Subject: Survey aircraft for our crop-trial stations

We run crop trials with research stations in several regions, and need a small fixed-wing survey drone that photographs plots from above. Our scientists change cameras between experiments, and one person has to set up, fly and recover the aircraft alone. We would take 60 a year.

Camera bodies are 60 x 40 x 28 mm, with a 26 mm lens standing out 13 mm, and weigh 96 to 200 g. They run on 5 V. We write our own flight software, so our autopilot must fit: 38 mm square, with 4 mm holes on a 30.5 mm square. Our chargers suit 14.4 V lithium-ion packs; please keep the drive within 180 W at that voltage.

We want an hour in the air at 15 m/s, control up to 20 m/s, and telemetry to 2 km. It should weigh 1.4 kg with the lightest camera, span no more than 1.2 m and survive a 5 g pull-up. It travels in a case of 800 x 600 x 300 mm inside.

There is no runway and no launcher. It is thrown by hand and lands on stubble, grass and gravel tracks, in dry, dusty weather and full sun, at 0 to 40 °C. Whatever wears on landing must be replaceable at the station. Our people must be able to make the propeller dead without reaching near it, and still test the controls.

We aim to pay about 3,000 euros each, without the camera. We understand that you run a general small-batch shop, with machining, sheet and wood work, composites, printing and finishing, and suppliers for moulding, casting and electronics.

# The design

**1. What the field asks of the airframe**

The lightest camera sets the mass target, but the 200 g one sets the loads. I design for 1.77 kg, my estimate with that camera.
- Pull-up: 1.77 x 9.81 x 5 = 87 N of lift.
- Hard landing, taken as 6 g: 104 N, possibly all on one stone.
- Nose-first stop, taken as 30 g: the 388 g pack pushes with 0.388 x 9.81 x 30 = 114 N.

**2. No tail to carry or break**

A tailed aircraft trims with less drag. But its tail needs a boom, another joint and more controls, and it drags through stubble. I choose a swept flying wing with two elevons. The body is 278 mm wide, and about 620 mm long with the blades folded aft.

The span is 1,004 mm over the tip screws. Scaling to the allowed 1.2 m would add over 40% to the skin area, and mass is already the hardest target. The wing area is about 0.30 m². At an assumed maximum lift coefficient of 0.8, the heavy aircraft stalls near 11 m/s, which needs a firm throw.

The section has no reflex. The elevons therefore stand about 12° up in cruise, and the servo arms are splined 11° forward to centre the travel there. This costs some drag, but keeps the underside flat.

**3. A propeller that cannot clear the ground**

The open propeller is 241 mm across, so it needs 120 mm below the shaft. The shaft is 34 mm above the skids. Legs long enough to clear it would catch in stubble, and a nose propeller would meet the ground first. I put it at the tail with folding blades. An angle sensor lets the controller park the rotor at 115°, where the folded blades lie highest.

The motor turns the propeller directly at 7,750 rpm. Rated torque is 0.18 N·m, or 0.18 x 812 rad/s = 146 W at the shaft from 180 W of supply. It sits in an aluminium cup, whose ring passes thrust to the body's end.

**4. Skins without moulds**

Carbon laminate would be lighter, but each shell needs moulds and hours of laying up. Moulded foam needs tools that 60 a year hardly repay. The price aim decides for sintered PA12: 0.8 mm skins grown in one with ribs, spar and sockets. The mass target suffers for it. Body and wings are parted to fit our powder bed and lap over 8 mm spigots.

**5. Wings that come off for the case**

Each panel slides onto two carbon tubes. The 10 x 8 mm tube is 500 mm long and carries bending; the 6 x 5 mm tube, 340 mm long, fixes the pitch. The long tube enters 80 mm earlier, so only one has to be found at a time. Two captive M3 screws lock each panel.

At 5 g a panel carries 0.092/0.30 of 87 N, or 27 N, centred 154 mm from the joint. That is 4.1 N·m. The tube's section modulus is 58 mm³, so it sees 71 MPa, against the several hundred that carbon tube bears along its fibres.

**6. Elevons in a shell that shrinks**

The elevons are cedar strips on fabric tape. From 20 to 0 °C the 238 mm nylon bay shrinks by about 0.5 mm, and the wood hardly moves. The swept outboard end also swings towards the tip as it rises. It therefore gets about 2 mm of gap, against 1 mm inboard.

At 20 m/s I estimate 0.025 N·m at the hinge. The linkage is close to 1:1, and the servo is rated at 0.14 N·m with a 0.25 N·m peak. Each servo comes out downward on a tray, with its arm and plug.

**7. Different cameras, one balance**

Pack and camera share a plywood floor. The pack has five places, 6 mm apart. Each step moves the balance by 388 x 6 / 1,670 = 1.4 mm. The foremost suits the 96 g camera and the last the 200 g one. Only in the foremost place does the pack rest on the nose's crash pad; further aft its handle's pegs must hold the 114 N, which is to be tested. The aircraft is not flown without a camera.

The camera rides on four silicone isolators and looks through a 30 mm glass window, 6 mm above the skid's sole. The cradle's feet meet the floor after 6 mm, with the lens still 1.6 mm from the glass. But the window's ledge is then only 0.4 mm from the lens, and the camera's foam pads can still give, so the feet must be longer.

**8. Landing on a part that can be thrown away**

The belly skid is a separate shoe with a 2.5 mm sole, held by five screws. The window comes off with it. A separate tail skid protects the rear. Bonded, it would have to be cut off the body once worn, so two M2.5 screws hold it, their heads sunk about 8 mm above its sole.

**9. Power, wiring and making it dead**

A 14.4 V, 7 Ah pack holds 101 Wh. A red key in the right cheek, about 460 mm ahead of the propeller, breaks the motor supply. A switch on the power board is to keep the servos alive for testing; it isn't in the model yet. The flight software must start the motor only after the throw.

Supply leads run in pairs in the bay and on its right; the compass sits out on the left. The camera plug differs from the 6 V servo plugs, so they cannot be swapped. Two filtered cheek inlets feed cooling air, which leaves through the motor. A whip antenna with a copper ground foil serves the telemetry. Pitot and static hoses end on tied barbs.

**Making**
- Sintered PA12: shells, hatch, skids, covers, servo and GNSS trays, battery handle, cradle, arms and horns. The outer shells are filled and painted.
- Turned or milled 6061-T6: cup, hub, yoke, spinner and screw collars.
- Laser-cut: plywood floor and avionics tray, ABS root caps, foam and hinge tape.
- Others: sawn cedar elevons, routed phenolic tip plates, bent wire pushrods, a bent brass pitot tube, an etched FR4 power board.
- Bought: motor, blades, servos, pack, carbon tubes, the other electronics, connectors and fasteners.

**Assembly and service**
1. Fit inserts, sockets, antenna and foil to the body shell.
2. Slide in the floor on its elastic bed, tape the radios and airspeed sensor to the wall, then bond on the nose and fit the speed controller through the hatch opening.
3. Screw on the belly skid and the tail skid.
4. Fit the motor in its cup, plug it in through the belly opening and close the cover.
5. Install the boards and camera through the hatch opening.
6. Build each wing with its tip, servo and elevon; plug in its lead and lock it.
7. Test with the propeller off. Fit hub, yoke, spinner and blades, then pack and hatch. The key goes in last.

For service, one screw frees the hatch, two free each servo once its pushrod is unhooked, five free the belly skid and two the tail skid.

**Check against the brief**
- 60 a year: not shown. No process needs moulds, but our hours for each aircraft have to be worked out.
- Cameras of 96 to 200 g, 5 V: met for size (the cradle is 60.4 x 40.4 mm inside) and supply (an assumed 3 W is 0.6 A, on a 2 A plug); the balance at both masses is to be tested.
- Autopilot, 30.5 mm pattern: met, by four grommets with 4 mm necks on that square.
- 14.4 V and 180 W: met at the drive's rating, with no margin; 12.5 A x 14.4 V = 180 W. At its peak of 15 A it would draw 216 W and miss the limit, so the flight software must hold the throttle to 180 W by the current and voltage that the power board measures. On a freshly charged pack of 16.8 V that is 180 / 16.8 = 10.7 A.
- 1.4 kg: missed. I estimate 1.61 kg of pieces plus 0.06 kg of paint, glue and cables. I see no cheap way to save 0.27 kg, so release waits for your answer: would you accept 1.67 kg, or should I work out the mass and price of moulded carbon skins, with glass cloth where the antennas inside must see out? The model doesn't have such skins.
- Span of 1.2 m: met, 1,004 mm.
- Case: met. The body is about 620 x 278 x 120 mm; the panels, each about 377 x 443 x 60 mm, lie side by side above it, 754 mm long and 180 mm high in all.
- One hour at 15 m/s: to be tested. With a fifth of the pack in reserve, 80 W is available; at an assumed glide ratio of 8 and 50% drive efficiency I expect about 65 W for the drive with the heavy camera, plus 6 W for camera and avionics.
- Control to 20 m/s: servo torque is ample on the estimate; handling to be tested.
- 5 g: to be tested. The tube has margin; the nylon sockets and spar must be proof-loaded.
- Telemetry to 2 km: to be tested.
- Hand throw: to be tested, above all with the heavy camera. The height lost before the motor pulls has to be worked out first; if it is too much, the wing must grow.
- One person alone: to be tested, above all plugging in a lead while holding the panel.
- Belly landing: to be tested. Parked blades should clear to 11.5° nose up, and the flight software must hold the flare to 9°; unparked, one can touch from 1.3°, so the software must confirm the parking first.
- Replaceable wear parts: met for belly skid and tail skid, both held by sunk screws. If stubble wears the wings' undersides too, they need replaceable strips.
- Dust, sun and 0 to 40 °C: to be tested. The inlets are filtered, but motor and servos are unsealed. How hot the black nylon gets in full sun, and how strong it then is, has to be calculated.
- Dead propeller with live controls: the key meets the first; the second waits for the test switch, which must be drawn where a hand can reach it.
- 3,000 euros: not costed; parts and labour must be priced before release. Mould-free shells and bought drive, servos and tubes serve it.

design.py (build123d, millimetres) builds the pieces and their assembly, and ends with product, the parts list, where each made piece names the folder of its shop programs. Its other words: bodies: what moves as one, the first standing still; joins: how the copies of a body hold; joints: a tree, each at 0 in the pose drawn; stops: copies that meet at the end of a range; loops: pins that close a linkage; cables: drawn only; order: each copy with the way it comes from, and how far; show: about six seconds of the product at work; in_place: wound, tied or threaded where it sits; yearly: how many are made in a year; spec: the ratings, loads, sizes and flows of such a product; turn: leaves its place by turning; drives: what moves each axis; tools: tool points with their payload; balances: it walks, flies, swims or balances. Part 1 of 4:

FILE: design.py
import functools
import math
from bisect import bisect

from build123d import *


# ---- Planform: x runs to the right wing, y forward from the body's blunt trailing edge
CHORD_Z = 34  # the plane through the leading and trailing edges; the skids stand on z = 0
JOINT_X, TIP_X = 139, 498
ROOT_LE, ROOT_TE, TIP_LE, TIP_TE = 348, -18, 52, -95
KINK_X = 168  # the trailing edge slants from here to the body's
NOSE_LINE = [(0, 477), (20, 473.5), (40, 458.5), (60, 428), (80, 400), (110, 372.5), (JOINT_X, ROOT_LE)]
UP, DOWN = 1, -1

# ---- Sections: heights off the chord plane at stations s, which lie s * s of the chord behind the leading edge
WING_TOP = [(0, 0), (0.15, 12.8), (0.3, 24.3), (0.45, 32.5), (0.6, 32.5), (0.75, 23.5), (0.9, 9), (1, 0)]
TIP_DEPTH, CENTRE_DEPTH = 0.35, 1.26  # as a share of the section at the joint
UNDER_SLOPE, FLAT_FROM, CHIN = 0.04, 0.5, 2.2  # the underside is flat behind this station, and curves up by this power ahead of it
KEEL = {UP: [(0, 0), (0.12, 13), (0.24, 27.5), (0.36, 45), (0.48, 60), (0.6, 66), (0.7, 58.5), (0.8, 40.5), (0.9, 20.5), (1, 4)],
        DOWN: [(0, 0), (0.12, 8.5), (0.24, 17.5), (0.36, 25.5), (0.48, 28.6), (0.6, 29), (0.7, 28.7), (0.8, 25), (0.9, 15), (1, 4)]}  # belly
HUMP_FADE = {UP: [(0, 1), (20, 0.84), (40, 0.55), (60, 0.3), (80, 0.14), (110, 0.02), (JOINT_X, 0)],
             DOWN: [(0, 1), (20, 0.97), (40, 0.8), (60, 0.5), (80, 0.23), (110, 0.03), (JOINT_X, 0)]}
RIDGE = {UP: -0.004, DOWN: 0}  # the halves of the back meet in a faint crease
BOSS_RISE = [(0, 24.5), (10, 23), (18, 19), (26, 13), (38, 6), (50, 2.5), (70, 0.4), (100, 0)]  # the motor boss across x
BOSS_FADE = [(0, 1), (23, 0.62), (50, 0.2), (68, 0.06), (90, 0)]  # and along y
STATIONS = [math.sin(math.pi / 2 * k / 36) for k in range(31)] + [0.975, 0.987, 1]

# ---- Stock
SKIN, WEB, WALL = 0.8, 0.8, 1.2
PLY, LAMINATE, ROOT_CAP = 1.5, 1.5, 1.5
BOND, SLOT_PLAY = 0.1, 0.2  # glue line; play of a piece in its pocket
LINING = SKIN + BOND  # what is bonded under a skin lies this far under the outside
EDGE = SKIN + BOND / 2  # half the trailing edge
NOSE_SEAM = 371  # the body is parted here to fit the powder bed; the seam is bonded, filled and painted over
LAP, LAP_ROOT = 8, 2  # the spigot behind each seam, which tapers with the skin and so leads itself in, and its root
WINDOW_RIM = 3  # left round a lightening hole; the powder leaves by these holes

# ---- Body frame
WALL_X, WALL_SILL = 46, 21
WALL_WINDOWS = [(26, 64), (86, 125), (130, 165), (203, 234), (238, 266), (283, 324), (341, 366)]
RIB_WINDOWS = [(40, 66), (84, 110), (130, 166), (201, 211), (229, 250), (254, 273), (310, 332)]
FRONT_BULKHEAD_Y, REAR_BULKHEAD_Y, FORMER_Y, FORMER, FIREWALL = 277, 170, 435, 1.6, 1.5
BULKHEAD_WINDOWS, BULKHEAD_TOP = [(51, 78), (82, 106), (110, 134)], 66
BRIDGE, BRIDGE_WINDOW = 2, (19, 34, 69, 76)  # the front bulkhead arches up under the hatch
BRIDGE_FLANGE, BRIDGE_FLANGE_Z = (9.8, 2), (65.5, 77)  # one under and one over the battery's socket, from wall to wall: they take the plug's push and pull
FORMER_WINDOWS, FORMER_WEB_X, FORMER_EYE = [(22, 44)], 14, 14  # two webs carry the battery's stop to the tip of the nose
BUMPER_Y = 464  # the tip of the nose is solid from here on
KEEL_END, KEEL_WINDOWS = 72, [(27, 42), (47, 66)]  # the web between the tail skid and the back
FLOOR_Z, FLOOR_HALF, FLOOR_TAPER, FLOOR_NOSE = 12.5, 44, 378, (22, 424)
FLOOR_BED = 0.5  # elastic polyurethane, in which the nylon shrinks, grows and flexes under the plywood floor
FLOOR_PIP, FLOOR_PIPS = 3, [(FLOOR_HALF, 300), (18, 366), (18, 408)]  # they keep the bed from being squeezed out; the last stands in the nose
RUNNER_X, RUNNER_NOSE, RUNNER_SEAT = 21, (398, 420), 8  # under the pack the runners are this wide, in body and nose
TRAY_Z, TRAY, TRAY_LUG = 17, (52, 48), 3  # a lug at each end of both runners places the tray
JOINERS = {"main": dict(y=190, z=42, d=10, bore=8, length=500, wander=0), "rear": dict(y=75, z=38, d=6, bore=5, length=340, wander=1.2)}  # wander: the wing's socket is a slot
JOINER_PLAY, JOINER_END_PLAY, JOINER_LEAD, BUSH, GUIDE_PLAY = 0.2, 0.75, 0.7, 10, 0.6  # a joiner bears in a bush at each joint and at its ends, and runs free between them
GUIDE_SLOTS, SOCKET_SLOTS, GUIDE_SLOT = [(3, 43), (50, 86), (89, 126)], [(153, 192), (199, 218)], 0.72  # lightening slots where it runs free, in body and wing; their height as a share of its diameter
LOCK_Y, LOCK_X, LOCK_Z = (120, 300), 130.5, 41  # the screw's place; the tab's underside
LOCK_TAB, LOCK_FLOOR, LOCK_PLAY, LOCK_WELL = (10, 6), 3, 0.5, 6.6
LOCK_WEB, LOCK_SCALLOP, LOCK_ROOT = 26, 16, 12  # a web ties each tab and each pocket to both skins; the tab tapers into its web
LOCK_INSERT, LOCK_BUSH = (4, 3, 5, 5.5, 0.5), (5, 3.6, LOCK_FLOOR + 0.6, 6.4, 0.6)  # outside, bore, length, flange and its thickness; the screw clamps brass on brass
LOCK_KEEPER, LOCK_KEEPER_Z = (9, 3.2, 0.8), 30.5  # the undone screw lies on this washer, clear of the tab; the key passes its bore
ROOT_PLUG_Y, ROOT_PLUG_Z, PIN_PITCH = 220, 42, 2.54
GRIP_X, GRIP = 28, [(176, 0, 0), (206, 23, 10), (250, 23, 6), (250, 0, 0)]  # the thrower's finger wells, one each side of the balance point: y, z, radius
KEY_AT, KEY_WAY, KEY_WELL, KEY_WELL_R, KEY_FLOOR = (58, 431.5, 32), 45, (18, 32, 15.5), 6, 1.6  # the arming key lies level in a well in the right cheek, and pulls out forward and outward
INLET_AT, INLET, INLET_TOP, INLET_SLOT, FILTER = (56, 394), (16, 22), 26, 2.4, 3  # a grille and filter in each cheek; the air leaves through the motor
PITOT_Z, PITOT_DIP, PITOT_PROUD, PORT_TUBE = 33, 10, 1.2, (3, 2, 6)  # it stands at the stagnation point of level flight, and looks into that flow
PITOT_PATH, PITOT_R, PITOT_STAY = [(0, 0), (0, 19), (-36, 45), (-36, 96)], 6, (392, 43, 54)  # it runs round the pack to the hatch's opening: across and along; its stay: y and z
STATIC_AT = (62, 148)  # flush under the left side, far from the propeller, in reach of the tail cover
BARB, BARB_SOCKET, HOSE, HOSE_TIE = (2.2, 3.1, 1.4, 7), 4, 3.6, 0.5  # root, crest, bore and length, for a hose of 2 mm bore
COMPASS_AT, COMPASS = (-122, 97, 34), (18, 14, 4)  # on a shelf in the left side, far from the motor's current
SKID_Y, SKID, SKID_SOLE, SKID_TREAD = 298, (230, 46), (205, 378), 2.5  # the sole is flat between these, and rises to the belly at both ends
SKID_RIBS, SKID_RIB_X = [*range(212, 280, 16), *range(324, 390, 16)], 7.5
SKID_SCREWS, SKID_BOSS, SKID_LAND, SKID_WELL = [(13, 212), (-13, 212), (13, 340), (-13, 340), (0, 386)], (8, 5), 1.5, 7.6
SKID_HOLE, SKID_POCKET, SKID_WANDER = 3.6, 8.8, [1, 1, 0, 0, 1]  # M3, ISO 273 coarse; the two screws by the window place the shoe, and the far three lie in slots this much longer than wide
BELLY_FRAMES = (212, 244, 340, 356)  # they lead the skid's load to the runners
TAIL_COVER_Y, TAIL_COVER, TAIL_COVER_R = 122, (54, 90, 1), 10  # in the belly, under the antenna's nut and the motor's plugs
TAIL_GAP, TAIL_LAP, TAIL_LEDGE, TAIL_SCREWS, TAIL_BOSS = 0.3, 2, 3, [(22, 96), (22, 148)], (7, 4)
TAIL_PORTS = {"motor": (10, 165, 22), "sensor": (-6, 165, 22)}  # the mouths of two sockets on the rear bulkhead's sill; they face aft
TAIL_SKID, TAIL_SKID_WIDTH = [(0.5, 3, 0), (13, 0, 20), (34, 0, 30), (70, 18.5, 0), (70, 26, 0), (0.5, 26, 0)], 10  # y, z, radius; its toe is blunt, 1.8 high
TAIL_SKID_SCREWS, TAIL_SKID_WELL = (22.5, 44.5), 5.4  # M2.5, between the keel web's windows

# ---- Hatch
HATCH_Y, HATCH_LENGTH, HATCH_WIDTH, HATCH_R, HATCH_GAP = 299.5, 231, 79, 35, 0.5
STUD_Y, STUD_PAD = (363, 318, 273), 7  # the first two carry the satellite receiver; the last locks the hatch
RIM_LAP, RIM_LEDGE, RIM_FLOOR, HATCH_LAND, GASKET, GASKET_SQUEEZE = 2.5, 4.5, 1, 2, 3, 0.8
GASKET_DEPTH = HATCH_LAND + GASKET - GASKET_SQUEEZE
RIM_DEPTH = GASKET_DEPTH + RIM_FLOOR
TONGUE, TONGUE_RAMP, HATCH_BEVEL = (14, 4.5, 2.2), (3, 1.2), (2.2, 1.1)  # width, reach, thickness; the lead-ins' length and depth
LATCH_BOSS, LATCH_KEEPER, HATCH_RIB = (9, 5.5), (5.5, 0.8), 3.8
MAGNET_Y, MAGNET_Z, MAGNET = 196, 73, (8, 3)
GNSS_Z, GNSS_PLATE = 81.5, 1.2
ANTENNA_Y, ANTENNA_BASE, ANTENNA_NECK, ANTENNA_WHIP, ANTENNA_D, ANTENNA_LEAN = 87, 20, 10.5, 60, 3.2, 30
ANTENNA_JACK, ANTENNA_PITCH, ANTENNA_NUT = (6.35, 11.5), 0.706, (8, 2)  # SMA bulkhead jack, 1/4-36, in a 6.5 hole
ANTENNA_SEAT, ANTENNA_PEG = (2.4, 0.3), (7.5, 1.5, 1.4)  # the flat seat's depth and rise; the peg that clocks the whip: place, diameter, length
FOIL, SMA_PLUG, MMCX_PLUG = (30, 81, 0.1), (4.5, 7, 6.5), (2.4, 3.5, 6)  # the ground foil is a quarter wave long

# ---- Equipment
BATTERY, BATTERY_R, BATTERY_PAD = (56, 70, 51), 9.5, 5
HANDLE_AT, HANDLE, HANDLE_LOOP = 8, (14, 2.5), (30, 12.5)  # from the pack's rear face; its band; the finger's room over the pack
PEG, PEG_PITCH, PACK_PLACES = (3, 1.4), 6, 5
STRAP_Y, STRAP, STRAP_X = 387, (16, 0.8), 29.5
CAMERA_Y, CAMERA, LENS, CAMERA_PORT = 300, (60, 40, 28), (26, 13), (-24, 12)
ISOLATOR_AT, ISOLATOR, ISOLATOR_NECK, CRADLE_WALL, CRADLE_HOOK = (38, 15), 12, 4.5, 1.2, (2, 1.8)
CRADLE_STROKE, CRADLE_FOOT = 6, (26, 17, 4)  # four feet meet the floor while the lens is still 1.6 clear of the window
CAMERA_PAD, CAMERA_PAD_SQUEEZE = (6, 30, 2), 0.6
GLASS, GLASS_Z, WINDOW_RING, LENS_COLLAR = (30, 2), 6, 33, 10
BOARD_Y, BOARD, BOARD_R, STACK_PITCH = 238, (66, 60, 1.6), 3, 30.5  # flight stack pattern, 30.5 x 30.5, M3
STANDOFF, SPACER, SPACER_STUD, SPACER_TAP, AUTOPILOT = 8, 10, 5, 4.8, (38, 1.6)
DAMPER, DAMPER_NECK, DAMPER_SQUEEZE, STACK_HEAD = (6, 3.2, 10), 4, 0.2, (6, 2)  # gel grommets on shoulder screws: the autopilot floats at 65 Hz, half the propeller's 129
POWER_SOCKET, SERVO_SOCKET, SIGNAL_SOCKET, PHASE_SOCKET = (10.2, 5.2, 9), (7.7, 5.8, 9), (17.9, 4.5, 6), (12, 5.2, 9)  # XT30; three pins at 2.54; JST PH, 8 ways; MR30
POWER_PORTS = {"battery": (-20, 25, 0), "key": (0, 25, 0), "controller": (20, 25, 180)}  # on the board: x, y, angle
SERVO_PORTS = {"right servo": (28, -16, 90), "left servo": (-28, -16, 90), "throttle": (28, 8, 90)}
CAMERA_SOCKET, CAMERA_HEADER = (7.9, 4.5, 6), (-28, 8, 90)  # JST PH, 3 ways, so that the camera's 5 V lead fits none of the servos' 6 V headers
SIGNAL_PORT, PLUG_GRIP, HAND_GRIP = (0, -25.5, 0), 0.05, 15  # the plugs of battery and motor, and the arming key, have a grip of this length
BATTERY_SOCKET_AT = (-10, 269.5, 72.3)  # in the bridge, just under the hatch; it faces forward
CONTROLLER_AT, CONTROLLER = (354, 43), (8, 50, 25)  # on a bay wall: y and z; size
RADIO_AT, RADIO = (358, 32), (8, 42, 20)
RECEIVER_AT, RECEIVER = (365, 52), (6, 28, 16)
AIRSPEED_AT, AIRSPEED, AIRSPEED_PORT_X = (335, 57), (11, 20, 16), 3

# ---- Elevon and its linkage
ELEVON_IN, ELEVON_OUT, ELEVON_GAP = 182, 418, 1
ELEVON_RELIEF = 1  # the outboard end is cut back: on the swept hinge it swings towards the tip as it rises, and its bay shrinks in the cold
ELEVON_CHORD, ELEVON_DEPTH, ELEVON_TAIL, HINGE_GAP, SHROUD_GAP = 33.5, 5.8, 1.3, 0.8, 1.6
ELEVON_RANGE, COVE = (-35.5, 17), 41  # up is negative; with the servo centred the elevon stands 12 up, where the wing trims at 15 m/s. Its nose swings into a cove under the skin
TAPE = (14, 0.2)
SERVO_AT, ARM_R, SERVO_TRIM, SERVO_TRAVEL = (289, 117, 47), 27, -11, 25  # with the servo centred, the arm is splined on leaning forward
SERVO_RANGE = (SERVO_TRIM - SERVO_TRAVEL, SERVO_TRIM + SERVO_TRAVEL)
HORN_HOLE, HORN_FOOT, HORN_SCREW_HOLE = (289.5, -28, 54), (9, 15, 0.8), 2.4
POST, POST_TOP, POST_BASE, HOLE_PITCH, LINK_HOLE = 4.4, 4.6, 9.5, 5, 1.55  # the holes are drilled for the wire
ROD_D, ROD_R, ROD_OUT, ROD_IN, KEEPER = 1.5, 2.3, 5.7, 5.7, (3.2, 0.8)
COVER_X, COVER_Y, COVER_BEVEL, ARM_SLOT = (258.5, 287), (105, 130), (2, 0.6), (-8.5, 14.5)  # the slot that the arm swings in
SERVO_CASE, SERVO_FACE, SERVO_OFFSET, SERVO_LUG, SERVO_HOLES, SPLINE = (23, 23, 12), -8, -5.5, (-13, 2, 32), 28, (4.8, 20)
SPLINE_HUB, SPLINE_BLADE, SPLINE_HUB_X, SPLINE_END = 6.8, (4, 9, 2.4), (-4.2, 0.8), -0.5  # the servo's own moulded horn
SERVO_DOOR, DOOR_PLAY, DOOR_PLATE, DOOR_SCREW_Y = (38, 50, 3), 0.3, 1.2, 21.3  # the opening under the servo, and the tray that shuts it
BATTEN_Y, BATTEN_BOSS, LEAD_PLUG_AT = (17.5, 27), (7, 4), (-26.5, -9)

# ---- Wing panel
SHELL_X = JOINT_X + BOND + ROOT_CAP + BOND  # the yellow root cap lies between body and shell
TIP_SEAM = ELEVON_OUT + ELEVON_GAP  # the wing is parted here to fit the powder bed; the seam is bonded, filled and painted over
SPAR_S, SPAR_CAP, SPAR_WINDOWS = 0.52, (6, 1.8), [(8, 60), (72, 90), (138, 186), (200, 258), (272, 324)]
ROOT_WINDOWS = [(40, 66), (84, 110), (130, 178), (202, 240), (256, 290), (310, 332)]
WING_RIBS = {195: [(28, 64), (67, 103), (106, 142), (145, 179), (218, 250), (253, 286)],
             249: [(20, 66), (69, 112), (115, 142), (145, 170), (200, 222), (225, 245)],
             300: [(20, 60), (63, 98), (101, 137), (149, 176), (179, 204)],
             360: [(2, 32), (35, 66), (69, 98), (109, 154)],
             TIP_SEAM - WEB: [(-8, 24), (27, 59), (70, 106)]}  # x and lightening holes
SERVO_BAY = (249 + WEB, 300)
TIP_BOSS, TIP_WINDOWS = (7, 4), [(-52, -35), (-23, -3), (0, 20)]
TIP_SCREWS, TIP_SCREW_Z, TIP_HOLE = (26, -29), 36, 2.7
TIP_PLATE = [(TIP_TE, 31, 2), (-60, 28, 150), (38, 28, 25), (58, 34, 3), (-6, 72.5, 70), (TIP_TE, 79.5, 8)]  # corners: y, z, radius

# ---- Drive: z runs aft along the shaft from the firewall
RING_D, RING_DEPTH, RING_R, CUP_D, CUP_BORE, CUP_MOUTH = 56, 2.5, 1.5, 44, 42, 9
CUP_BACK, CUP_FLOOR, CUP_RIM = -12.5, (-8, -6.5), 37.5
CUP_SCREW_Y, CUP_THREAD, CUP_SEAT = 10, 2.5, 23.6
COLLAR, COLLAR_HOLE, COLLAR_WELL = (7, 3), 2.7, (5, 1.4)
LEAD_IN, BREAK = 0.5, 0.3  # chamfers
MOTOR_HOLES = [(8, 45), (9.5, 135), (8, 225), (9.5, 315)]  # radius and angle: the 16 x 19 motor base, M3
CUP_VENTS, CUP_SLOT = [(14.5, 90 * k) for k in (1, 2, 3)], (14.2, 14.5)  # the motor's plug passes the slot: radius and length
MOTOR_HOLE_D, CUP_VENT_D, CUP_CENTRE_D = 3.4, 8, 9
LEAD_SLEEVE = 15.4, 4, 20  # on the phase wires where they pass the slot: x, y, length
MOTOR_D, MOTOR_END, SHAFT_D, SHAFT_END, SHAFT_FLAT = 39, 18, 4, 28, 1.6
BELL_VENT, BELL_NOTCH = [(7.2, -2.6, 1), (13, -5.9, 1), (15, 0, 6), (13, 5.9, 1), (7.2, 2.6, 1)], [(14.6, 0, 0.5), (17.6, -3, 0.5), (17.6, 3, 0.5)]  # six of each: radius, across, corner
INDEX_MAGNET, SENSOR_POST, SENSOR, SENSOR_CHIP, SENSOR_ROOM = (6, 3), 6, (26, 9, 1.2), (5, 4, 1.7), (30, 20)  # the angle sensor behind the shaft
PARK = 115  # the rotor's angle for landing, at which the folded blades lie highest
BEARING_Z = (-6.5, 8)
HUB_START, HUB_FLOOR, HUB_D, SET_SCREW_Z, SET_SCREW_D = 21, 29, 12, 24.5, 3
PLATE_Z, PLATE_STEP, STUD_D, STUD_END, STUD_CHAMFER, STUD_TAP = (28.5, 30), 31, 6, 44.5, 0.6, (2.5, 7.5)  # M6, tapped M2.5
DOWEL_X, DOWEL, DOWEL_HOLE = 7.5, (2, 6), 2.5  # two spring pins drive the yoke
YOKE_WIDTH, YOKE_WEB, YOKE_TOP, YOKE_REACH, YOKE_GAP, YOKE_BORE = 10, 36, 43.5, 21.5, 10, 6.1
PIN_R, PIN_Z, PIN_HOLE, ROOT_BORE, ROOT_WIDTH, ROOT_R, ROOT_PLAY = 18, 40, 3, 3.1, 6, 3.5, 0.2  # folding blade with a 6 mm root on a 3 mm pin
PIN_SHANK, PIN_HEAD, PIN_THREAD, PIN_NUT = (2.96, 10.1), (4.5, 2), (2, 3.8), (4, 2.8)  # the shank is plain through both cheeks
SPINNER_D, SPINNER_TIP, SPINNER_BORE, SPINNER_SEAT = 27, 61, 24.5, 53
SPIGOT_D = SPINNER_BORE - 0.1
BLADE_TOE, BLADE_SWING = 4.5, 99.5
BLADE = [(7, 0, 5, 4.6, 0), (15, 1.3, 10, 3.6, 22), (25, 4, 16.5, 2.8, 30), (45, 8.2, 22.5, 2.2, 27), (62, 12, 24.5, 1.9, 23),
         (78, 16, 22.5, 1.6, 19), (91, 20, 16, 1.2, 16), (102.5, 23.8, 6, 0.8, 14)]  # from the pin, sweep, chord, thickness, pitch angle


# ================================================================ The outside

def smooth(rows, start=None, end=None):
    """The cubic spline through rows (u, v), with these slopes at its ends if given."""
    u, v = zip(*rows)
    h = [b - a for a, b in zip(u, u[1:])]
    d = [(b - a) / w for a, b, w in zip(v, v[1:], h)]
    system = [(0, 2, 1, 3 * d[0]) if start is None else (0, 1, 0, start)]
    system += [(h[i], 2 * (h[i - 1] + h[i]), h[i - 1], 3 * (h[i] * d[i - 1] + h[i - 1] * d[i])) for i in range(1, len(h))]
    system += [(1, 2, 0, 3 * d[-1]) if end is None else (0, 1, 0, end)]
    upper, slope = [0], [0]
    for a, b, c, r in system:
        pivot = b - a * upper[-1]
        upper, slope = upper + [c / pivot], slope + [(r - a * slope[-1]) / pivot]
    for i in range(len(u) - 1, 0, -1):
        slope[i] -= upper[i] * slope[i + 1]

    def value(at):
        i = min(max(bisect(u, at) - 1, 0), len(h) - 1)
        t = (at - u[i]) / h[i]
        return (1 - t) ** 2 * ((1 + 2 * t) * v[i] + t * h[i] * slope[i + 1]) + t * t * ((3 - 2 * t) * v[i + 1] + (t - 1) * h[i] * slope[i + 2])
    return value


PANEL_SPAN = TIP_X - JOINT_X
LE_SLOPE, TE_SLOPE = (TIP_LE - ROOT_LE) / PANEL_SPAN, (TIP_TE - ROOT_TE) / PANEL_SPAN
HINGE_SWEEP = math.degrees(math.atan(-TE_SLOPE))
nose_line, wing_top = smooth(NOSE_LINE, -0.05, LE_SLOPE), smooth(WING_TOP)
keel = {side: smooth(rows) for side, rows in KEEL.items()}
hump_fade = {side: smooth(rows, RIDGE[side], 0) for side, rows in HUMP_FADE.items()}
boss_rise, boss_fade = smooth(BOSS_RISE, 0, 0), smooth(BOSS_FADE, None, 0)


def wing(x, s, side):
    """A point on the outside of the wing panel."""
    out = x - JOINT_X
    le, te = ROOT_LE + LE_SLOPE * out, ROOT_TE + TE_SLOPE * out
    y = le + (te - le) * s * s
    if side == UP:
        return x, y, CHORD_Z + (1 + (TIP_DEPTH - 1) * out / PANEL_SPAN) * wing_top(s) + EDGE * s * s
    return x, y, CHORD_Z - (UNDER_SLOPE * (y - te) + EDGE) * (1 - max(1 - s / FLAT_FROM, 0) ** CHIN)


def body(x, s, side):
    """A point on the outside of the centre body: the wing's section, the hump and the motor boss."""
    y = nose_line(x) * (1 - s * s)
    plain = side * (wing(JOINT_X, s * math.sqrt(ROOT_LE / (ROOT_LE - ROOT_TE)), side)[2] - CHORD_Z)
    deepen = (CENTRE_DEPTH - 1) * (1 - s ** 4)
    hump = (keel[side](s) - plain * (1 + deepen)) * hump_fade[side](x)
    boss = boss_rise(min(x, BOSS_RISE[-1][0])) * boss_fade(min(y, BOSS_FADE[-1][0]))
    return x, y, CHORD_Z + side * (plain * (1 + deepen * (1 - x / JOINT_X)) + hump + boss)


def normal(surface, x, s, side, step=1e-4):
    along = Vector(surface(x, s + step, side)) - Vector(surface(x, s - step, side))
    across = Vector(surface(x + step, s, side)) - Vector(surface(x, s, side))
    return along.cross(across).normalized() * side


def under(surface, x, s, side, depth):
    """The point of the section at x that lies depth under the outside."""
    out = normal(surface, x, s, side)
    way = Vector(0, out.Y * (s < 1), out.Z * (s > 0))
    return Vector(surface(x, s, side)) - way * (depth / way.length ** 2)


def station(surface, x, y):
    front, back = surface(x, 0, UP)[1], surface(x, 1, UP)[1]
    return math.sqrt(min(max((front - y) / (front - back), 0), 1))


def height(surface, x, y, side, depth=LINING):
    """The z at which the plumb line through x, y lies depth under the outside."""
    aim = y
    for _ in range(4):
        point = under(surface, x, station(surface, x, aim), side, depth)
        aim += y - point.Y
    return point.Z


def section(surface, x, side, depth, stations=STATIONS):
    return Edge.make_spline([under(surface, x, s, side, depth) for s in stations], parameters=list(stations))


def between(first, last, count):
    return [first + (last - first) * k / count for k in range(count + 1)]


def layer(surface, places, side, outer, inner, stations=STATIONS):
    """The sheet between two depths under the outside, lofted through the sections at these x."""
    wires = []
    for x in places:
        a, b = section(surface, x, side, outer, stations), section(surface, x, side, inner, stations)
        wires.append(Wire([a, Edge.make_line(a @ 1, b @ 1), b, Edge.make_line(b @ 0, a @ 0)]))
    return Solid.make_loft(wires, ruled=len(wires) == 2)


def wrapped(surface, places, outer, inner, stations=STATIONS):
    """The same for a sheet that runs round the leading edge."""
    wires = []
    for x in places:
        top, top_in, chin, chin_in = (section(surface, x, side, depth, stations) for side in (UP, DOWN) for depth in (outer, inner))
        wires.append(Wire([top, Edge.make_line(top @ 1, top_in @ 1), top_in, chin_in, Edge.make_line(chin_in @ 1, chin @ 1), chin]))
    return Solid.make_loft(wires, ruled=len(wires) == 2)


@functools.cache
def hull(surface, depth):
    """All that lies more than depth under the outside of the right wing, or of the body's right half."""
    wires = []
    for x in between(0, JOINT_X, 24) if surface is body else (SHELL_X, TIP_X):
        top, chin = (section(surface, x, side, depth, STATIONS if surface is body or not depth else STATIONS[:-1]) for side in (UP, DOWN))
        wires.append(Wire([top, Edge.make_line(top @ 1, chin @ 1), chin]))
    return Solid.make_loft(wires, ruled=len(wires) == 2)


@functools.cache
def back_layer(outer, inner):
    """The right half of such a sheet round the hatch."""
    return layer(body, between(0, 50, 10), UP, outer, inner, between(0.24, 0.84, 20))


@functools.cache
def belly_layer(outer, inner):
    """The same round the tail cover."""
    return layer(body, between(0, 35, 7), DOWN, outer, inner, between(0.78, 0.94, 12))


# ================================================================ Frames of reference

def polar(radius, angle):
    return radius * math.cos(math.radians(angle)), radius * math.sin(math.radians(angle))


def left(place, own="Z"):
    """Where a piece that is symmetric across its own axis stands on the left wing."""
    plane, flip = Plane(place), lambda v: Vector(-v.X, v.Y, v.Z)
    return Plane(flip(plane.origin), flip(plane.x_dir) * (-1 if own == "X" else 1), flip(plane.z_dir) * (-1 if own == "Z" else 1)).location


def pair(places, own="Z"):
    places = places if isinstance(places, list) else [places]
    return places + [left(place, own) for place in places]


def ribs_at(x, thickness):
    return [Plane.YZ.offset(x).location, Plane.YZ.offset(-x - thickness).location]


def across(y):
    """The plane at y, with x to the right and z up; it faces aft."""
    return Plane.XZ.offset(-y)


def trailing_edge(x):
    return ROOT_TE + TE_SLOPE * (x - JOINT_X)


def hinge_line(x):
    return trailing_edge(x) + ELEVON_CHORD / math.cos(math.radians(HINGE_SWEEP))


def on_panel(x, y):
    """A point on the flat underside of the wing."""
    return Vector(x, y, CHORD_Z - EDGE - UNDER_SLOPE * (y - trailing_edge(x)))


def on_spar(x, side, depth):
    return under(wing, x, SPAR_S, side, depth)


OUTBOARD = Vector(1, TE_SLOPE, 0).normalized()  # hinge, servo shaft and rod ends are all parallel to the trailing edge
ELEVON_MID = (ELEVON_IN + ELEVON_OUT) / 2
HINGE = Plane(on_panel(ELEVON_MID, hinge_line(ELEVON_MID)), OUTBOARD, -normal(wing, ELEVON_MID, 0.8, DOWN))
SERVO = Plane(SERVO_AT, OUTBOARD, (0, 0, 1))
MOUNT = Plane(SERVO_AT, OUTBOARD, HINGE.z_dir)  # the servo's case lies parallel to the panel
DOOR_Z = DOOR_PLATE - HINGE.to_local_coords(Vector(SERVO_AT)).Z  # where the tray bears on the battens
DOOR_X = (sum(SERVO_BAY) / 2 - MOUNT.from_local_coords((0, SERVO_OFFSET, DOOR_Z)).X) / OUTBOARD.X
DOOR = MOUNT.location * Pos(DOOR_X, SERVO_OFFSET, DOOR_Z)
SPAR_WAY = Vector(1, (wing(TIP_X, SPAR_S, UP)[1] - wing(JOINT_X, SPAR_S, UP)[1]) / PANEL_SPAN, 0).normalized()
SPAR = Plane((JOINT_X, wing(JOINT_X, SPAR_S, UP)[1], 0), SPAR_WAY, SPAR_WAY.cross(Vector(0, 0, 1)))
ARM_HOLE = SERVO.from_local_coords((0, 0, ARM_R))
HORN = HINGE.to_local_coords(Vector(HORN_HOLE))
ROD_END = Vector(HORN_HOLE) - ARM_HOLE
ROD_ACROSS = ROD_END - OUTBOARD * ROD_END.dot(OUTBOARD)
ROD = Plane(ARM_HOLE, OUTBOARD, OUTBOARD.cross(-ROD_ACROSS))
SHAFT = Plane((0, 0, CHORD_Z), (1, 0, 0), (0, -1, 0))
ANTENNA = Plane(body(0, station(body, 0, ANTENNA_Y), UP), (1, 0, 0), (0, *tuple(normal(body, 0, station(body, 0, ANTENNA_Y), UP))[1:])).offset(ANTENNA_SEAT[1])
PITOT = Pos(0, NOSE_LINE[0][1], PITOT_Z) * Rot(90 - PITOT_DIP, 0, 0) * Pos(0, 0, -PITOT_PROUD)
STATIC_SPOT = (body, STATIC_AT[0], station(body, *STATIC_AT), DOWN)
STATIC = left(Plane(under(*STATIC_SPOT, 0), z_dir=-normal(*STATIC_SPOT)).location, "Y")
WING_NEST = 7  # degrees by which a wing shell is turned to fit the powder bed
FLOOR_TOP, TRAY_TOP = FLOOR_Z + PLY, TRAY_Z + PLY
BODY_END = NOSE_SEAM + LAP
BOARD_Z = TRAY_TOP + STANDOFF
BOARD_TOP = BOARD_Z + BOARD[2]
CRADLE_Z = FLOOR_TOP + ISOLATOR
CAMERA_Z = CRADLE_Z + CRADLE_WALL + CAMERA_PAD[2] - CAMERA_PAD_SQUEEZE
WINDOW_TOP = GLASS_Z + GLASS[1] + WALL
BATTERY_Y = FORMER_Y - BATTERY_PAD - BATTERY[1] / 2
BATTERY_END = BATTERY_Y - BATTERY[1] / 2
HANDLE_Y, PEG_X = BATTERY_END + HANDLE_AT, BATTERY[0] / 2 + BOND + HANDLE[1] / 2
STACK = [(sx * STACK_PITCH / 2, sy * STACK_PITCH / 2) for sx in (1, -1) for sy in (1, -1)]
ISOLATORS = [(sx * ISOLATOR_AT[0], sy * ISOLATOR_AT[1]) for sx in (1, -1) for sy in (1, -1)]
STUD_Z = [round(height(body, 0, y, UP, 0) + 0.5, 1) for y in STUD_Y]
COLLARS = [SHAFT.location * Pos(0, 0, -CUP_SCREW_Y) * Rot(-90 * side, 0, 0) * Pos(0, 0, CUP_SEAT) for side in (UP, DOWN)]
TIP_SEATS = [Plane.YZ.offset(TIP_X).location * Pos(y, TIP_SCREW_Z) for y in TIP_SCREWS]
ROOT_PORT = Plane.YZ.offset(JOINT_X - SERVO_SOCKET[2]).location * Pos(ROOT_PLUG_Y, ROOT_PLUG_Z)
KEY = Plane(KEY_AT, (0, 0, 1), (*polar(1, KEY_WAY), 0)).offset(-KEY_WELL[2])  # the well's floor
KEY_PORT = KEY.offset(-POWER_SOCKET[2]).location
MOTOR_PORT, SENSOR_PORT = (Pos(TAIL_PORTS[name]) * Rot(90, 0, 0) * Pos(0, 0, -size[2]) for name, size in (("motor", PHASE_SOCKET), ("sensor", SERVO_SOCKET)))
SKID_SEATS = [Pos(x, y, round(height(body, abs(x), y, DOWN, 0) - 0.5, 1)) for x, y in SKID_SCREWS]
TAIL_SKID_SEATS = [Pos(0, y, round(height(body, 0, y - TAIL_BOSS[0] / 2, DOWN, 0) - 0.1, 1)) for y in TAIL_SKID_SCREWS]  # level with the lowest skin at each boss
TAIL_SEATS = [Plane(under(body, x, station(body, x, y), DOWN, TAIL_COVER[2]), z_dir=normal(body, x, station(body, x, y), DOWN)).location for x, y in TAIL_SCREWS]
BATTERY_PORT = Pos(BATTERY_SOCKET_AT) * Rot(-90, 0, 0)
STUD_SEAT = 2.2  # depth of a stud's pad
LATCH_Y, LATCH_Z = STUD_Y[-1], STUD_Z[-1] - LATCH_BOSS[1]  # where the hatch is screwed down on the bridge
MIN_Z, MAX_Z = (Align.CENTER, Align.CENTER, Align.MIN), (Align.CENTER, Align.CENTER, Align.MAX)


# ================================================================ Sketch features

def block(u0, u1, v0, v1, radius=0, mode=Mode.ADD):
    with Locations(((u0 + u1) / 2, (v0 + v1) / 2)):
        RectangleRounded(abs(u1 - u0), abs(v1 - v0), radius, mode=mode) if radius else Rectangle(abs(u1 - u0), abs(v1 - v0), mode=mode)


def disc(u, v, d, mode=Mode.SUBTRACT):
    with Locations((u, v)):
        Circle(d / 2, mode=mode)


def oblong(d, wander):
    """A round hole, or one drawn out along v by wander."""
    SlotOverall(d + wander, d, rotation=90) if wander else Circle(d / 2)


def rounded(corners):
    """A face through corners (u, v, radius)."""
    with BuildSketch() as face:
        Polygon(*[c[:2] for c in corners], align=None)
        for u, v, radius in corners:
            if radius:
                fillet(face.vertices().sort_by_distance((u, v, 0))[0], radius)
    return face.sketch


def lighten(spans, limit, rim=WINDOW_RIM, sill=0):
    """Lightening holes over these spans, between the outline's heights limit(u, side)."""
    for a, b in spans:
        low, high = ([max(limit(u, DOWN) + rim, sill) for u in (a, b)], [limit(u, UP) - rim for u in (a, b)])
        r = [min(4, math.floor(0.8 * (top - bottom)) / 2) for bottom, top in zip(low, high)]
        add(rounded([(a, low[0], r[0]), (b, low[1], r[1]), (b, high[1], r[1]), (a, high[0], r[0])]), mode=Mode.SUBTRACT)


def plate(surface, x, windows, sill=0):
    """The blank of a rib at x, drawn with y to the right and z up; it is trimmed to the skin afterwards."""
    block(TIP_TE, BODY_END, 0, 120)
    lighten(windows, lambda y, side: height(surface, x, y, side), sill=sill)


def joiner_hole(name, play, slotted=False, mode=Mode.ADD):
    joiner = JOINERS[name]
    d, wander = joiner["d"] + play, joiner["wander"] * slotted
    with Locations((joiner["y"], joiner["z"])):
        SlotOverall(d + wander, d, mode=mode) if wander else Circle(d / 2, mode=mode)


def hatch_plan(grow, mode=Mode.ADD):
    with Locations((0, HATCH_Y)):
        RectangleRounded(HATCH_WIDTH + 2 * grow, HATCH_LENGTH + 2 * grow, HATCH_R + grow, mode=mode)


def tail_plan(grow, mode=Mode.ADD):
    with Locations((0, TAIL_COVER_Y)):
        RectangleRounded(TAIL_COVER[0] + 2 * grow, TAIL_COVER[1] + 2 * grow, TAIL_COVER_R + grow, mode=mode)


def flat(sketch, thickness, centred=False):
    with BuildPart() as plate:
        extrude(sketch.sketch, thickness / 2 if centred else thickness, dir=(0, 0, 1), both=centred)
    return plate.part


def turned(*profile):
    """A body of revolution about z through (radius, z)."""
    with BuildPart() as part:
        with BuildSketch(Plane.XZ):
            Polygon(*profile, align=None)
        revolve(axis=Axis.Z)
    return part.part


def ring(d, bore, z0, z1):
    return turned((bore / 2, z0), (d / 2, z0), (d / 2, z1), (bore / 2, z1))


def flanged(d, bore, long, flange, thick):
    """A bush or an insert; its flange stands on z = 0."""
    return turned((bore / 2, 0), (flange / 2, 0), (flange / 2, thick), (d / 2, thick), (d / 2, long - 0.3), (d / 2 - 0.2, long), (bore / 2, long))


def handed(part, hand):
    """The piece of the right wing, or with hand -1 that of the left."""
    with BuildPart() as piece:
        add(part)
        if hand < 0:
            mirror(about=Plane.YZ, mode=Mode.REPLACE)
    return piece.part


# ================================================================ Centre body

def joiner_bore(name, mouth, depth, slotted=False):
    """The bore for a joiner, from its flared mouth at that x; a negative depth runs inboard."""
    way, joiner = math.copysign(1, depth), JOINERS[name]
    with BuildPart() as bore:
        for at, flare in ((0, 2 * JOINER_LEAD), (way * JOINER_LEAD, 0)):
            with BuildSketch(Plane.YZ.offset(mouth + at)):
                joiner_hole(name, JOINER_PLAY + flare, slotted)
        loft()
        with BuildSketch(Plane.YZ.offset(mouth)):
            joiner_hole(name, JOINER_PLAY, slotted)
        extrude(amount=depth)
        if abs(depth) > 4 * BUSH:
            with BuildSketch(Plane.YZ.offset(mouth + way * BUSH)):
                joiner_hole(name, GUIDE_PLAY)
            extrude(amount=depth - way * BUSH * (2 if depth > 0 else 1))
    return bore.part


def joiner_guide(name, start, end, slots, slotted=False):
    """The tube that leads a joiner from bush to bush; it is bored afterwards."""
    joiner = JOINERS[name]
    with BuildPart() as guide:
        with BuildSketch(Plane.YZ.offset(start)):
            joiner_hole(name, GUIDE_PLAY + 2 * WEB, slotted)
        extrude(amount=end - start)
        if slots:
            with BuildSketch(across(joiner["y"])):
                for a, b in slots:
                    with Locations(((a + b) / 2, joiner["z"])):
                        SlotOverall(b - a, GUIDE_SLOT * joiner["d"])
            extrude(amount=joiner["d"], both=True, mode=Mode.SUBTRACT)
    return guide.part


def finger_well(grow):
    with BuildPart() as well:
        with BuildSketch(Plane.YZ.offset(GRIP_X - grow)):
            add(rounded(GRIP))
            if grow:
                offset(amount=grow)
        extrude(amount=WALL_X - GRIP_X + 2 * grow)
    return well.part


def lock_webs(way):
    """The webs behind the wing locks, outboard (1) or inboard (-1) of the joint; they are trimmed to the skins afterwards."""
    end = JOINT_X + way * (LOCK_WEB + 2)
    with BuildPart() as webs:
        with BuildSketch(*[across(y) for y in LOCK_Y]):
            block(JOINT_X, end, 0, 120)
            disc(end, LOCK_Z, LOCK_SCALLOP)
        extrude(amount=WALL / 2, both=True)
    return webs.part


def body_frame():
    """What is grown into the body's right half: firewall and motor socket, walls, bulkheads, runners, joiner guides, wing locks and the walls of the wells."""
    socket, (wide, high) = CUP_D / 2 + SLOT_PLAY + WALL, LOCK_TAB
    with BuildPart() as frame:
        with BuildSketch(Plane.YZ.offset(WALL_X)):
            plate(body, WALL_X, WALL_WINDOWS, WALL_SILL)
        extrude(amount=WEB)
        with BuildSketch(Plane.YZ.offset(JOINT_X - WALL)):
            plate(body, JOINT_X, RIB_WINDOWS)
        extrude(amount=2 * WALL)
        with BuildSketch(Plane.YZ):
            plate(body, 0, KEEL_WINDOWS)
            block(0, KEEL_END, 0, 120, mode=Mode.INTERSECT)
        extrude(amount=WALL / 2, both=True)
        for y in (FRONT_BULKHEAD_Y, REAR_BULKHEAD_Y):
            with BuildSketch(across(y)):
                block(-1, JOINT_X, 0, 120)
                lighten(BULKHEAD_WINDOWS, lambda x, side: height(body, x, y, side))
                block(5 - WALL_X, WALL_X - 5, TRAY_TOP, BULKHEAD_TOP - 8 * (y == REAR_BULKHEAD_Y), 5, Mode.SUBTRACT)
            extrude(amount=-WEB)
        with BuildSketch(across(FIREWALL)):
            block(-1, JOINT_X, 0, 120)
        extrude(amount=2 * FIREWALL)
        with Locations(SHAFT):
            Cylinder(socket, 1 - CUP_BACK, align=MAX_Z)
        with Locations((0, CUP_SCREW_Y)):
            Cylinder(COLLAR[0] / 2 + 1.5, 120, align=MIN_Z)
        with BuildSketch(Plane.YZ.offset(RUNNER_X)):
            block(BOARD_Y - TRAY[1] / 2, BOARD_Y + TRAY[1] / 2, 0, TRAY_TOP)
            block(BOARD_Y - TRAY[1] / 2 + TRAY_LUG, BOARD_Y + TRAY[1] / 2 - TRAY_LUG, TRAY_Z - BOND, TRAY_TOP, mode=Mode.SUBTRACT)
            block(REAR_BULKHEAD_Y, FRONT_BULKHEAD_Y, 0, FLOOR_Z - BOND)
            block(FRONT_BULKHEAD_Y, BELLY_FRAMES[-1], 0, FLOOR_Z - FLOOR_BED)
        extrude(amount=WALL)
        with BuildSketch(Plane.YZ.offset(RUNNER_X + WALL)):
            block(BELLY_FRAMES[-1], BODY_END - 2, 0, FLOOR_Z - FLOOR_BED)
        extrude(amount=-RUNNER_SEAT)
        with BuildSketch(*[across(y) for y in BELLY_FRAMES]):
            block(-1, RUNNER_X + WALL / 2, 0, FLOOR_Z - 0.5)
        extrude(amount=WALL / 2, both=True)
        with BuildSketch(Plane.YZ.offset(FLOOR_HALF - 2)):
            block(FRONT_BULKHEAD_Y, CAMERA_Y + CAMERA[1], 0, FLOOR_Z - FLOOR_BED)
        extrude(amount=WALL_X - FLOOR_HALF + 2.4)
        with Locations(*FLOOR_PIPS[:-1]):
            Cylinder(FLOOR_PIP / 2, FLOOR_Z - BOND, align=MIN_Z)
        add([joiner_guide(name, -1, JOINT_X, GUIDE_SLOTS) for name in JOINERS])
        with BuildSketch(Plane.YZ.offset(LOCK_X - 7)):
            for y in LOCK_Y:
                block(y - wide / 2 - LOCK_PLAY - WALL, y + wide / 2 + LOCK_PLAY + WALL, LOCK_Z - LOCK_FLOOR, LOCK_Z + high + LOCK_PLAY + WALL, 1)
        extrude(amount=JOINT_X - LOCK_X + 7)
        with Locations(*[(LOCK_X, y) for y in LOCK_Y]):
            Cylinder(LOCK_WELL / 2 + WALL, LOCK_Z - 1, align=MIN_Z)
            Cylinder(LOCK_KEEPER[0] / 2 + BOND + WEB, LOCK_KEEPER_Z + WALL, align=MIN_Z)
        add(lock_webs(-1))
        with Locations(ROOT_PORT):
            Box(SERVO_SOCKET[0] + 2 * WALL, SERVO_SOCKET[1] + 2 * WALL, SERVO_SOCKET[2], align=MIN_Z)
        add(finger_well(WEB))
    return frame.part


def body_openings():
    """What is cut through the right half's skin and frame."""
    bore, (wide, high) = CUP_D / 2 + SLOT_PLAY, LOCK_TAB
    with BuildPart() as openings:
        with Locations(SHAFT):
            add(turned((0, 1), (bore + LEAD_IN + 1, 1), (bore, -LEAD_IN), (bore, CUP_BACK - 1), (0, CUP_BACK - 1)))
            Cylinder(SENSOR_ROOM[0] / 2, SENSOR_ROOM[1], align=MAX_Z)
        with Locations(*COLLARS):
            Cylinder(COLLAR[0] / 2 + SLOT_PLAY, 10, align=MIN_Z)
            Cylinder(2.9 / 2, 10)
        for name in JOINERS:
            add(joiner_bore(name, JOINT_X, -JOINT_X))
        with BuildSketch(Plane.YZ.offset(LOCK_X - 7)):
            for y in LOCK_Y:
                block(y - wide / 2 - LOCK_PLAY, y + wide / 2 + LOCK_PLAY, LOCK_Z, LOCK_Z + high + LOCK_PLAY)
        extrude(amount=JOINT_X - LOCK_X + 8)
        with Locations(*[(LOCK_X, y) for y in LOCK_Y]):
            Cylinder(LOCK_KEEPER[0] / 2 + BOND, LOCK_KEEPER_Z, align=MIN_Z)
            Cylinder(LOCK_WELL / 2, LOCK_Z - LOCK_FLOOR, align=MIN_Z)
            Cylinder(LOCK_BUSH[0] / 2 + BOND, LOCK_Z + 1, align=MIN_Z)
        add([socket_pocket(ROOT_PORT, SERVO_SOCKET), finger_well(0)])
        with Locations((0, CAMERA_Y)):
            Cylinder(WINDOW_RING / 2 + 0.3, FLOOR_Z, align=MIN_Z)
    return openings.part


def tail_rim():
    """The right half of the ledge that the tail cover lies on, with the bosses for its screws."""
    with BuildPart() as rebate:
        with BuildSketch():
            tail_plan(TAIL_GAP + 0.1)
        extrude(amount=CHORD_Z)
        add(belly_layer(-1, TAIL_COVER[2] + 0.02), mode=Mode.INTERSECT)
    with BuildPart() as rim:
        with BuildSketch():
            tail_plan(TAIL_LAP)
            tail_plan(-TAIL_LEDGE, Mode.SUBTRACT)
        extrude(amount=CHORD_Z)
        add(belly_layer(SKIN / 2, TAIL_COVER[2] + RIM_FLOOR), mode=Mode.INTERSECT)
        with Locations(*[seat * Pos(0, 0, 0.3) for seat in TAIL_SEATS]):
            Cylinder(TAIL_BOSS[0] / 2, TAIL_BOSS[1] + 0.3, align=MAX_Z)
        add(rebate.part, mode=Mode.SUBTRACT)
        with Locations(*TAIL_SEATS):
            Cylinder(3.5 / 2, 4 * TAIL_BOSS[1], mode=Mode.SUBTRACT)  # M2.5 heat-set insert
    return rim.part


def make_tail_cover():
    with BuildPart() as cover:
        with BuildSketch():
            tail_plan(0)
        extrude(amount=CHORD_Z)
        add(belly_layer(0, TAIL_COVER[2]), mode=Mode.INTERSECT)
        with Locations(*TAIL_SEATS):
            Cylinder(2.9 / 2, 4 * TAIL_COVER[2], mode=Mode.SUBTRACT)
        mirror(about=Plane.YZ)
    return cover.part

@functools.cache
def hatch_rim():
    """The right half of the stepped ledge round the hatch's opening; the gasket lies on it."""
    with BuildPart() as rebate:
        with BuildSketch():
            hatch_plan(HATCH_GAP + 0.2)
        extrude(amount=120)
        add(back_layer(-1, GASKET_DEPTH), mode=Mode.INTERSECT)
    with BuildPart() as rim:
        with BuildSketch():
            hatch_plan(RIM_LAP)
            hatch_plan(-RIM_LEDGE, Mode.SUBTRACT)
        extrude(amount=120)
        add(back_layer(SKIN / 2, RIM_DEPTH), mode=Mode.INTERSECT)
        add(rebate.part, mode=Mode.SUBTRACT)
    return rim.part


def hatch_bridge():
    """The right half of the flanged arch over the front bulkhead, which takes the hatch's screw and the battery's socket, and of the lower magnet's cup."""
    rear, face, (wide, thick) = HATCH_Y - HATCH_LENGTH / 2, FRONT_BULKHEAD_Y + (WEB + BRIDGE) / 2, BRIDGE_FLANGE
    ledge, cup = lambda y: (y, height(body, 2, y, UP, RIM_DEPTH - 0.5)), MAGNET_Z - MAGNET[1] - 1
    with BuildPart() as bridge:
        with BuildSketch(across(face)):
            with BuildLine():
                arch = Spline(*[(x, height(body, x, FRONT_BULKHEAD_Y, UP, RIM_DEPTH - 0.5)) for x in between(0, WALL_X + WEB / 2, 8)])
                Polyline(arch @ 1, (WALL_X + WEB / 2, BULKHEAD_TOP - 0.5), (0, BULKHEAD_TOP - 0.5), arch @ 0)
            make_face()
            block(*BRIDGE_WINDOW, 3, Mode.SUBTRACT)
            block(0, LATCH_BOSS[0] / 2 + 0.5, LATCH_Z, 120, mode=Mode.SUBTRACT)
        extrude(amount=BRIDGE)
        with BuildSketch(across(face)):
            for z in BRIDGE_FLANGE_Z:
                block(0, WALL_X + WEB / 2, z, z + thick)
        extrude(amount=wide)
        with BuildSketch(Plane.XY.offset(LATCH_Z)):
            block(-LATCH_BOSS[0] / 2, LATCH_BOSS[0] / 2, LATCH_Y, FRONT_BULKHEAD_Y)
            disc(0, LATCH_Y, LATCH_BOSS[0], Mode.ADD)
            disc(0, LATCH_Y, 4)  # M3 heat-set insert
        extrude(amount=-8)
        with BuildSketch(Plane.YZ):
            Polygon((rear - 1, cup + 1), (rear + RIM_LEDGE, cup), (MAGNET_Y, cup), (MAGNET_Y, MAGNET_Z - BOND), (rear + RIM_LEDGE - 0.3, MAGNET_Z - BOND),
                    ledge(rear + RIM_LEDGE - 0.3), ledge(rear - 1), align=None)
        extrude(amount=3)
        with Locations((0, MAGNET_Y, cup)):
            Cylinder(MAGNET[0] / 2 + 1.5, MAGNET_Z - BOND - cup, align=MIN_Z)
        with Locations((0, MAGNET_Y, MAGNET_Z - MAGNET[1])):
            Cylinder(MAGNET[0] / 2 + BOND, MAGNET[1], align=MIN_Z, mode=Mode.SUBTRACT)
        split(bisect_by=Plane.YZ)
    return bridge.part


def socket_pocket(port, size):
    with BuildPart() as pocket:
        with BuildSketch(port):
            keyed(size[0] + 2 * BOND, size[1] + 2 * BOND)
        extrude(amount=size[2] + 1)
    return pocket.part


def socket_holder(port, size):
    with BuildPart() as holder:
        with Locations(port):
            Box(size[0] + 2 * WALL, size[1] + 2 * WALL, size[2] - 0.5, align=MIN_Z)
    return holder.part


def body_fittings():
    """What the body has only once: the holders of three sockets, the compass's shelf, the static port's boss, the antenna's seat and the bosses for both skids."""
    (x, y, z), (wide, long, _) = COMPASS_AT, COMPASS
    with BuildPart() as fittings:
        add([socket_holder(BATTERY_PORT, POWER_SOCKET), socket_holder(MOTOR_PORT, PHASE_SOCKET), socket_holder(SENSOR_PORT, SERVO_SOCKET)])
        for port_x, mouth, port_z in TAIL_PORTS.values():
            with BuildSketch(Plane.YZ.offset(port_x)):
                Polygon(*[(at, height(body, abs(port_x), at, DOWN, SKIN / 2)) for at in (REAR_BULKHEAD_Y - 2, REAR_BULKHEAD_Y + 14)], (mouth + 8, port_z - 3), (mouth + 1, port_z - 3), align=None)
            extrude(amount=WALL, both=True)
        with Locations(*SKID_SEATS[:-1]):
            Cylinder(SKID_BOSS[0] / 2, SKID_BOSS[1], align=MIN_Z)
        with Locations(*TAIL_SKID_SEATS):
            Cylinder(TAIL_BOSS[0] / 2, SKID_BOSS[1], align=MIN_Z)
        for rail in (x - wide / 3, x + wide / 3):
            with BuildSketch(Plane.YZ.offset(rail)):
                ends = (y - long / 2, y + long / 2)
                Polygon(*[(at, height(body, -rail, at, DOWN, SKIN / 2)) for at in ends], *[(at, z - BOND) for at in ends[::-1]], align=None)
            extrude(amount=WALL, both=True)
        with Locations(STATIC * Pos(0, 0, SKIN / 2)):
            Cylinder(PORT_TUBE[0] / 2 + WALL, 4, align=MIN_Z)
        with Locations(ANTENNA):
            Cylinder(ANTENNA_BASE / 2, ANTENNA_SEAT[0], align=MAX_Z)
    return fittings.part


def make_body_shell():
    """The centre body, skin and frame in one; the nose cone is bonded over its spigot."""
    band = lambda outer, inner: wrapped(body, between(0, JOINT_X, 24)[:22], outer, inner, STATIONS[:14])
    with BuildPart() as spigot:
        add(band(SKIN / 2, LINING + SKIN))
        split(bisect_by=across(NOSE_SEAM - LAP_ROOT), keep=Keep.BOTTOM)
    with BuildPart() as lap:
        add(band(-1, LINING))
        split(bisect_by=across(NOSE_SEAM), keep=Keep.BOTTOM)
    with BuildPart() as room:
        add(hull(body, SKIN))
        add(body_frame(), mode=Mode.SUBTRACT)
        add(spigot.part, mode=Mode.SUBTRACT)
    with BuildPart() as rim:
        add(hatch_rim())
        split(bisect_by=across(NOSE_SEAM))
    with BuildPart() as shell:
        add(hull(body, 0))
        add([room.part, lap.part], mode=Mode.SUBTRACT)
        split(bisect_by=across(BODY_END))
        with BuildSketch(Plane.XY.offset(BULKHEAD_TOP)):
            hatch_plan(HATCH_GAP)
            block(-1, HATCH_WIDTH / 2 + RIM_LAP + 0.5, NOSE_SEAM, BODY_END + 1)
        extrude(amount=60, mode=Mode.SUBTRACT)
        with BuildSketch():
            tail_plan(TAIL_GAP)
        extrude(amount=CHORD_Z - 6, mode=Mode.SUBTRACT)
        add(body_openings(), mode=Mode.SUBTRACT)
        add([rim.part, hatch_bridge(), tail_rim()])
        mirror(about=Plane.YZ)
        add(body_fittings())
        add([socket_pocket(BATTERY_PORT, POWER_SOCKET), socket_pocket(MOTOR_PORT, PHASE_SOCKET), socket_pocket(SENSOR_PORT, SERVO_SOCKET)], mode=Mode.SUBTRACT)
        with Locations(*SKID_SEATS[:-1]):
            Cylinder(4 / 2, 2 * SKID_BOSS[1], align=MIN_Z, mode=Mode.SUBTRACT)  # M3 heat-set insert
        with Locations(*TAIL_SKID_SEATS):
            Cylinder(3.5 / 2, SKID_BOSS[1] - 0.5, align=MIN_Z, mode=Mode.SUBTRACT)  # M2.5 heat-set insert
        with Locations(STATIC):
            Cylinder(PORT_TUBE[0] / 2 + BOND, 2 * PORT_TUBE[2], mode=Mode.SUBTRACT)
        with Locations(ANTENNA):
            Cylinder(6.5 / 2, 4 * ANTENNA_SEAT[0], mode=Mode.SUBTRACT)
            with Locations((0, ANTENNA_PEG[0])):
                Cylinder(ANTENNA_PEG[1] / 2 + SLOT_PLAY, ANTENNA_PEG[2] + SLOT_PLAY, align=MAX_Z, mode=Mode.SUBTRACT)
    return shell.part


def nose_fittings():
    """What the nose has only once: the arming key's well on the right, the pitot tube's stay on the left, and the boss for the skid."""
    (high, wide, deep), (y, *stay_z) = KEY_WELL, PITOT_STAY
    with BuildPart() as stay:
        with BuildSketch(across(y)):
            block(-PITOT_PATH[-1][0] - 3, JOINT_X, *stay_z, 2)
        extrude(amount=FORMER)
        add(hull(body, SKIN / 2), mode=Mode.INTERSECT)
    with BuildPart() as fittings:
        with BuildSketch(KEY.offset(-KEY_FLOOR)):
            RectangleRounded(high + 2 * WEB, wide + 2 * WEB, KEY_WELL_R + WEB)
        extrude(amount=2 * deep)
        add(hull(body, SKIN / 2), mode=Mode.INTERSECT)
        add([socket_holder(KEY_PORT, POWER_SOCKET), handed(stay.part, -1)])
        with Locations(SKID_SEATS[-1]):
            Cylinder(SKID_BOSS[0] / 2, SKID_BOSS[1], align=MIN_Z)
    return fittings.part


def make_nose_cone():
    """With its solid tip, the battery's stop, the front of the hatch's rim and the two air inlets. The pitot tube slides in from behind, along a slot."""
    (x, y), (wide, long), bend, (aside, end) = INLET_AT, INLET, PITOT_PATH[1][1], PITOT_PATH[-1]
    with BuildPart() as frame:
        with BuildSketch(across(FORMER_Y)):
            block(-1, JOINT_X, 0, 120)
            lighten(FORMER_WINDOWS, lambda x, side: height(body, x, FORMER_Y, side))
            disc(0, CHORD_Z, FORMER_EYE)
        extrude(amount=-FORMER)
        with BuildSketch(Plane.YZ.offset(FORMER_WEB_X)):
            block(FORMER_Y, NOSE_LINE[0][1], 0, 120)
            disc((FORMER_Y + FORMER + BUMPER_Y) / 2, CHORD_Z + 2, FORMER_EYE)
        extrude(amount=WALL)
        with BuildSketch(Plane.YZ.offset(RUNNER_X + WALL)):
            block(*RUNNER_NOSE, 0, FLOOR_Z - FLOOR_BED)
        extrude(amount=-RUNNER_SEAT)
        with Locations(FLOOR_PIPS[-1]):
            Cylinder(FLOOR_PIP / 2, FLOOR_Z - BOND, align=MIN_Z)
        with BuildSketch(across(BUMPER_Y)):
            block(-1, JOINT_X, 0, 120)
        extrude(amount=BUMPER_Y - NOSE_LINE[0][1])
        with BuildSketch():
            block(x - wide / 2 - WALL, x + wide / 2 + WALL, y - long / 2 - WALL, y + long / 2 + WALL, 2)
            block(x - wide / 2, x + wide / 2, y - long / 2, y + long / 2, 1, Mode.SUBTRACT)
        extrude(amount=INLET_TOP)
    with BuildPart() as room:
        add(hull(body, SKIN))
        split(bisect_by=across(NOSE_SEAM - 1), keep=Keep.BOTTOM)
        add(frame.part, mode=Mode.SUBTRACT)
    with BuildPart() as rim:
        add(hatch_rim())
        split(bisect_by=across(NOSE_SEAM + BOND), keep=Keep.BOTTOM)
    with BuildPart() as cone:
        add(hull(body, 0))
        split(bisect_by=across(NOSE_SEAM + BOND), keep=Keep.BOTTOM)
        add(room.part, mode=Mode.SUBTRACT)
        with BuildSketch(Plane.XY.offset(BULKHEAD_TOP)):
            hatch_plan(HATCH_GAP)
        extrude(amount=60, mode=Mode.SUBTRACT)
        with BuildSketch():
            with Locations(INLET_AT):
                with GridLocations(wide / 4, 1, 4, 1):
                    SlotOverall(long - 1, INLET_SLOT, rotation=90)
        extrude(amount=INLET_TOP, mode=Mode.SUBTRACT)
        add(rim.part)
        mirror(about=Plane.YZ)
        add(nose_fittings())
        with BuildSketch(KEY):
            RectangleRounded(*KEY_WELL[:2], KEY_WELL_R)
        extrude(amount=3 * KEY_WELL[2], mode=Mode.SUBTRACT)
        add(socket_pocket(KEY_PORT, POWER_SOCKET), mode=Mode.SUBTRACT)
        with Locations(SKID_SEATS[-1]):
            Cylinder(4 / 2, 2 * SKID_BOSS[1], align=MIN_Z, mode=Mode.SUBTRACT)  # M3 heat-set insert
        with Locations(PITOT):
            Cylinder(PORT_TUBE[0] / 2 + BOND, 2 * bend, mode=Mode.SUBTRACT)
        with BuildSketch(Plane(PITOT).offset(bend - PITOT_R)):
            with Locations((aside / 2, 0)):
                SlotCenterToCenter(-aside, PORT_TUBE[0] + 2 * SLOT_PLAY)
        extrude(amount=end - bend, mode=Mode.SUBTRACT)
    return cone.part


def make_pitot_tube():
    """One brass tube from the tip of the nose to the bay, where its hose can be reached."""
    with BuildPart() as tube:
        with BuildLine(Plane.XZ):
            FilletPolyline(*PITOT_PATH, radius=PITOT_R)
        with BuildSketch():
            Circle(PORT_TUBE[0] / 2)
            disc(0, 0, PORT_TUBE[1])
        sweep()
    return tube.part


def barb(z):
    """The outline of two barbs from z on, and back along their bore."""
    root, crest, bore, long = BARB
    return (root / 2, z), (root / 2, z + 2), (crest / 2, z + 2), (root / 2, z + 4.5), (crest / 2, z + 4.5), (root / 2 - 0.1, z + long), (bore / 2, z + long)


def make_hose_barb():
    """Is soldered over the tube's end, which lies at z = 0."""
    r = PORT_TUBE[0] / 2 + 0.03
    return turned((r, -BARB_SOCKET), (r + 0.5, -BARB_SOCKET), (r + 0.5, 1), *barb(1), (BARB[2] / 2, 0), (r, 0))
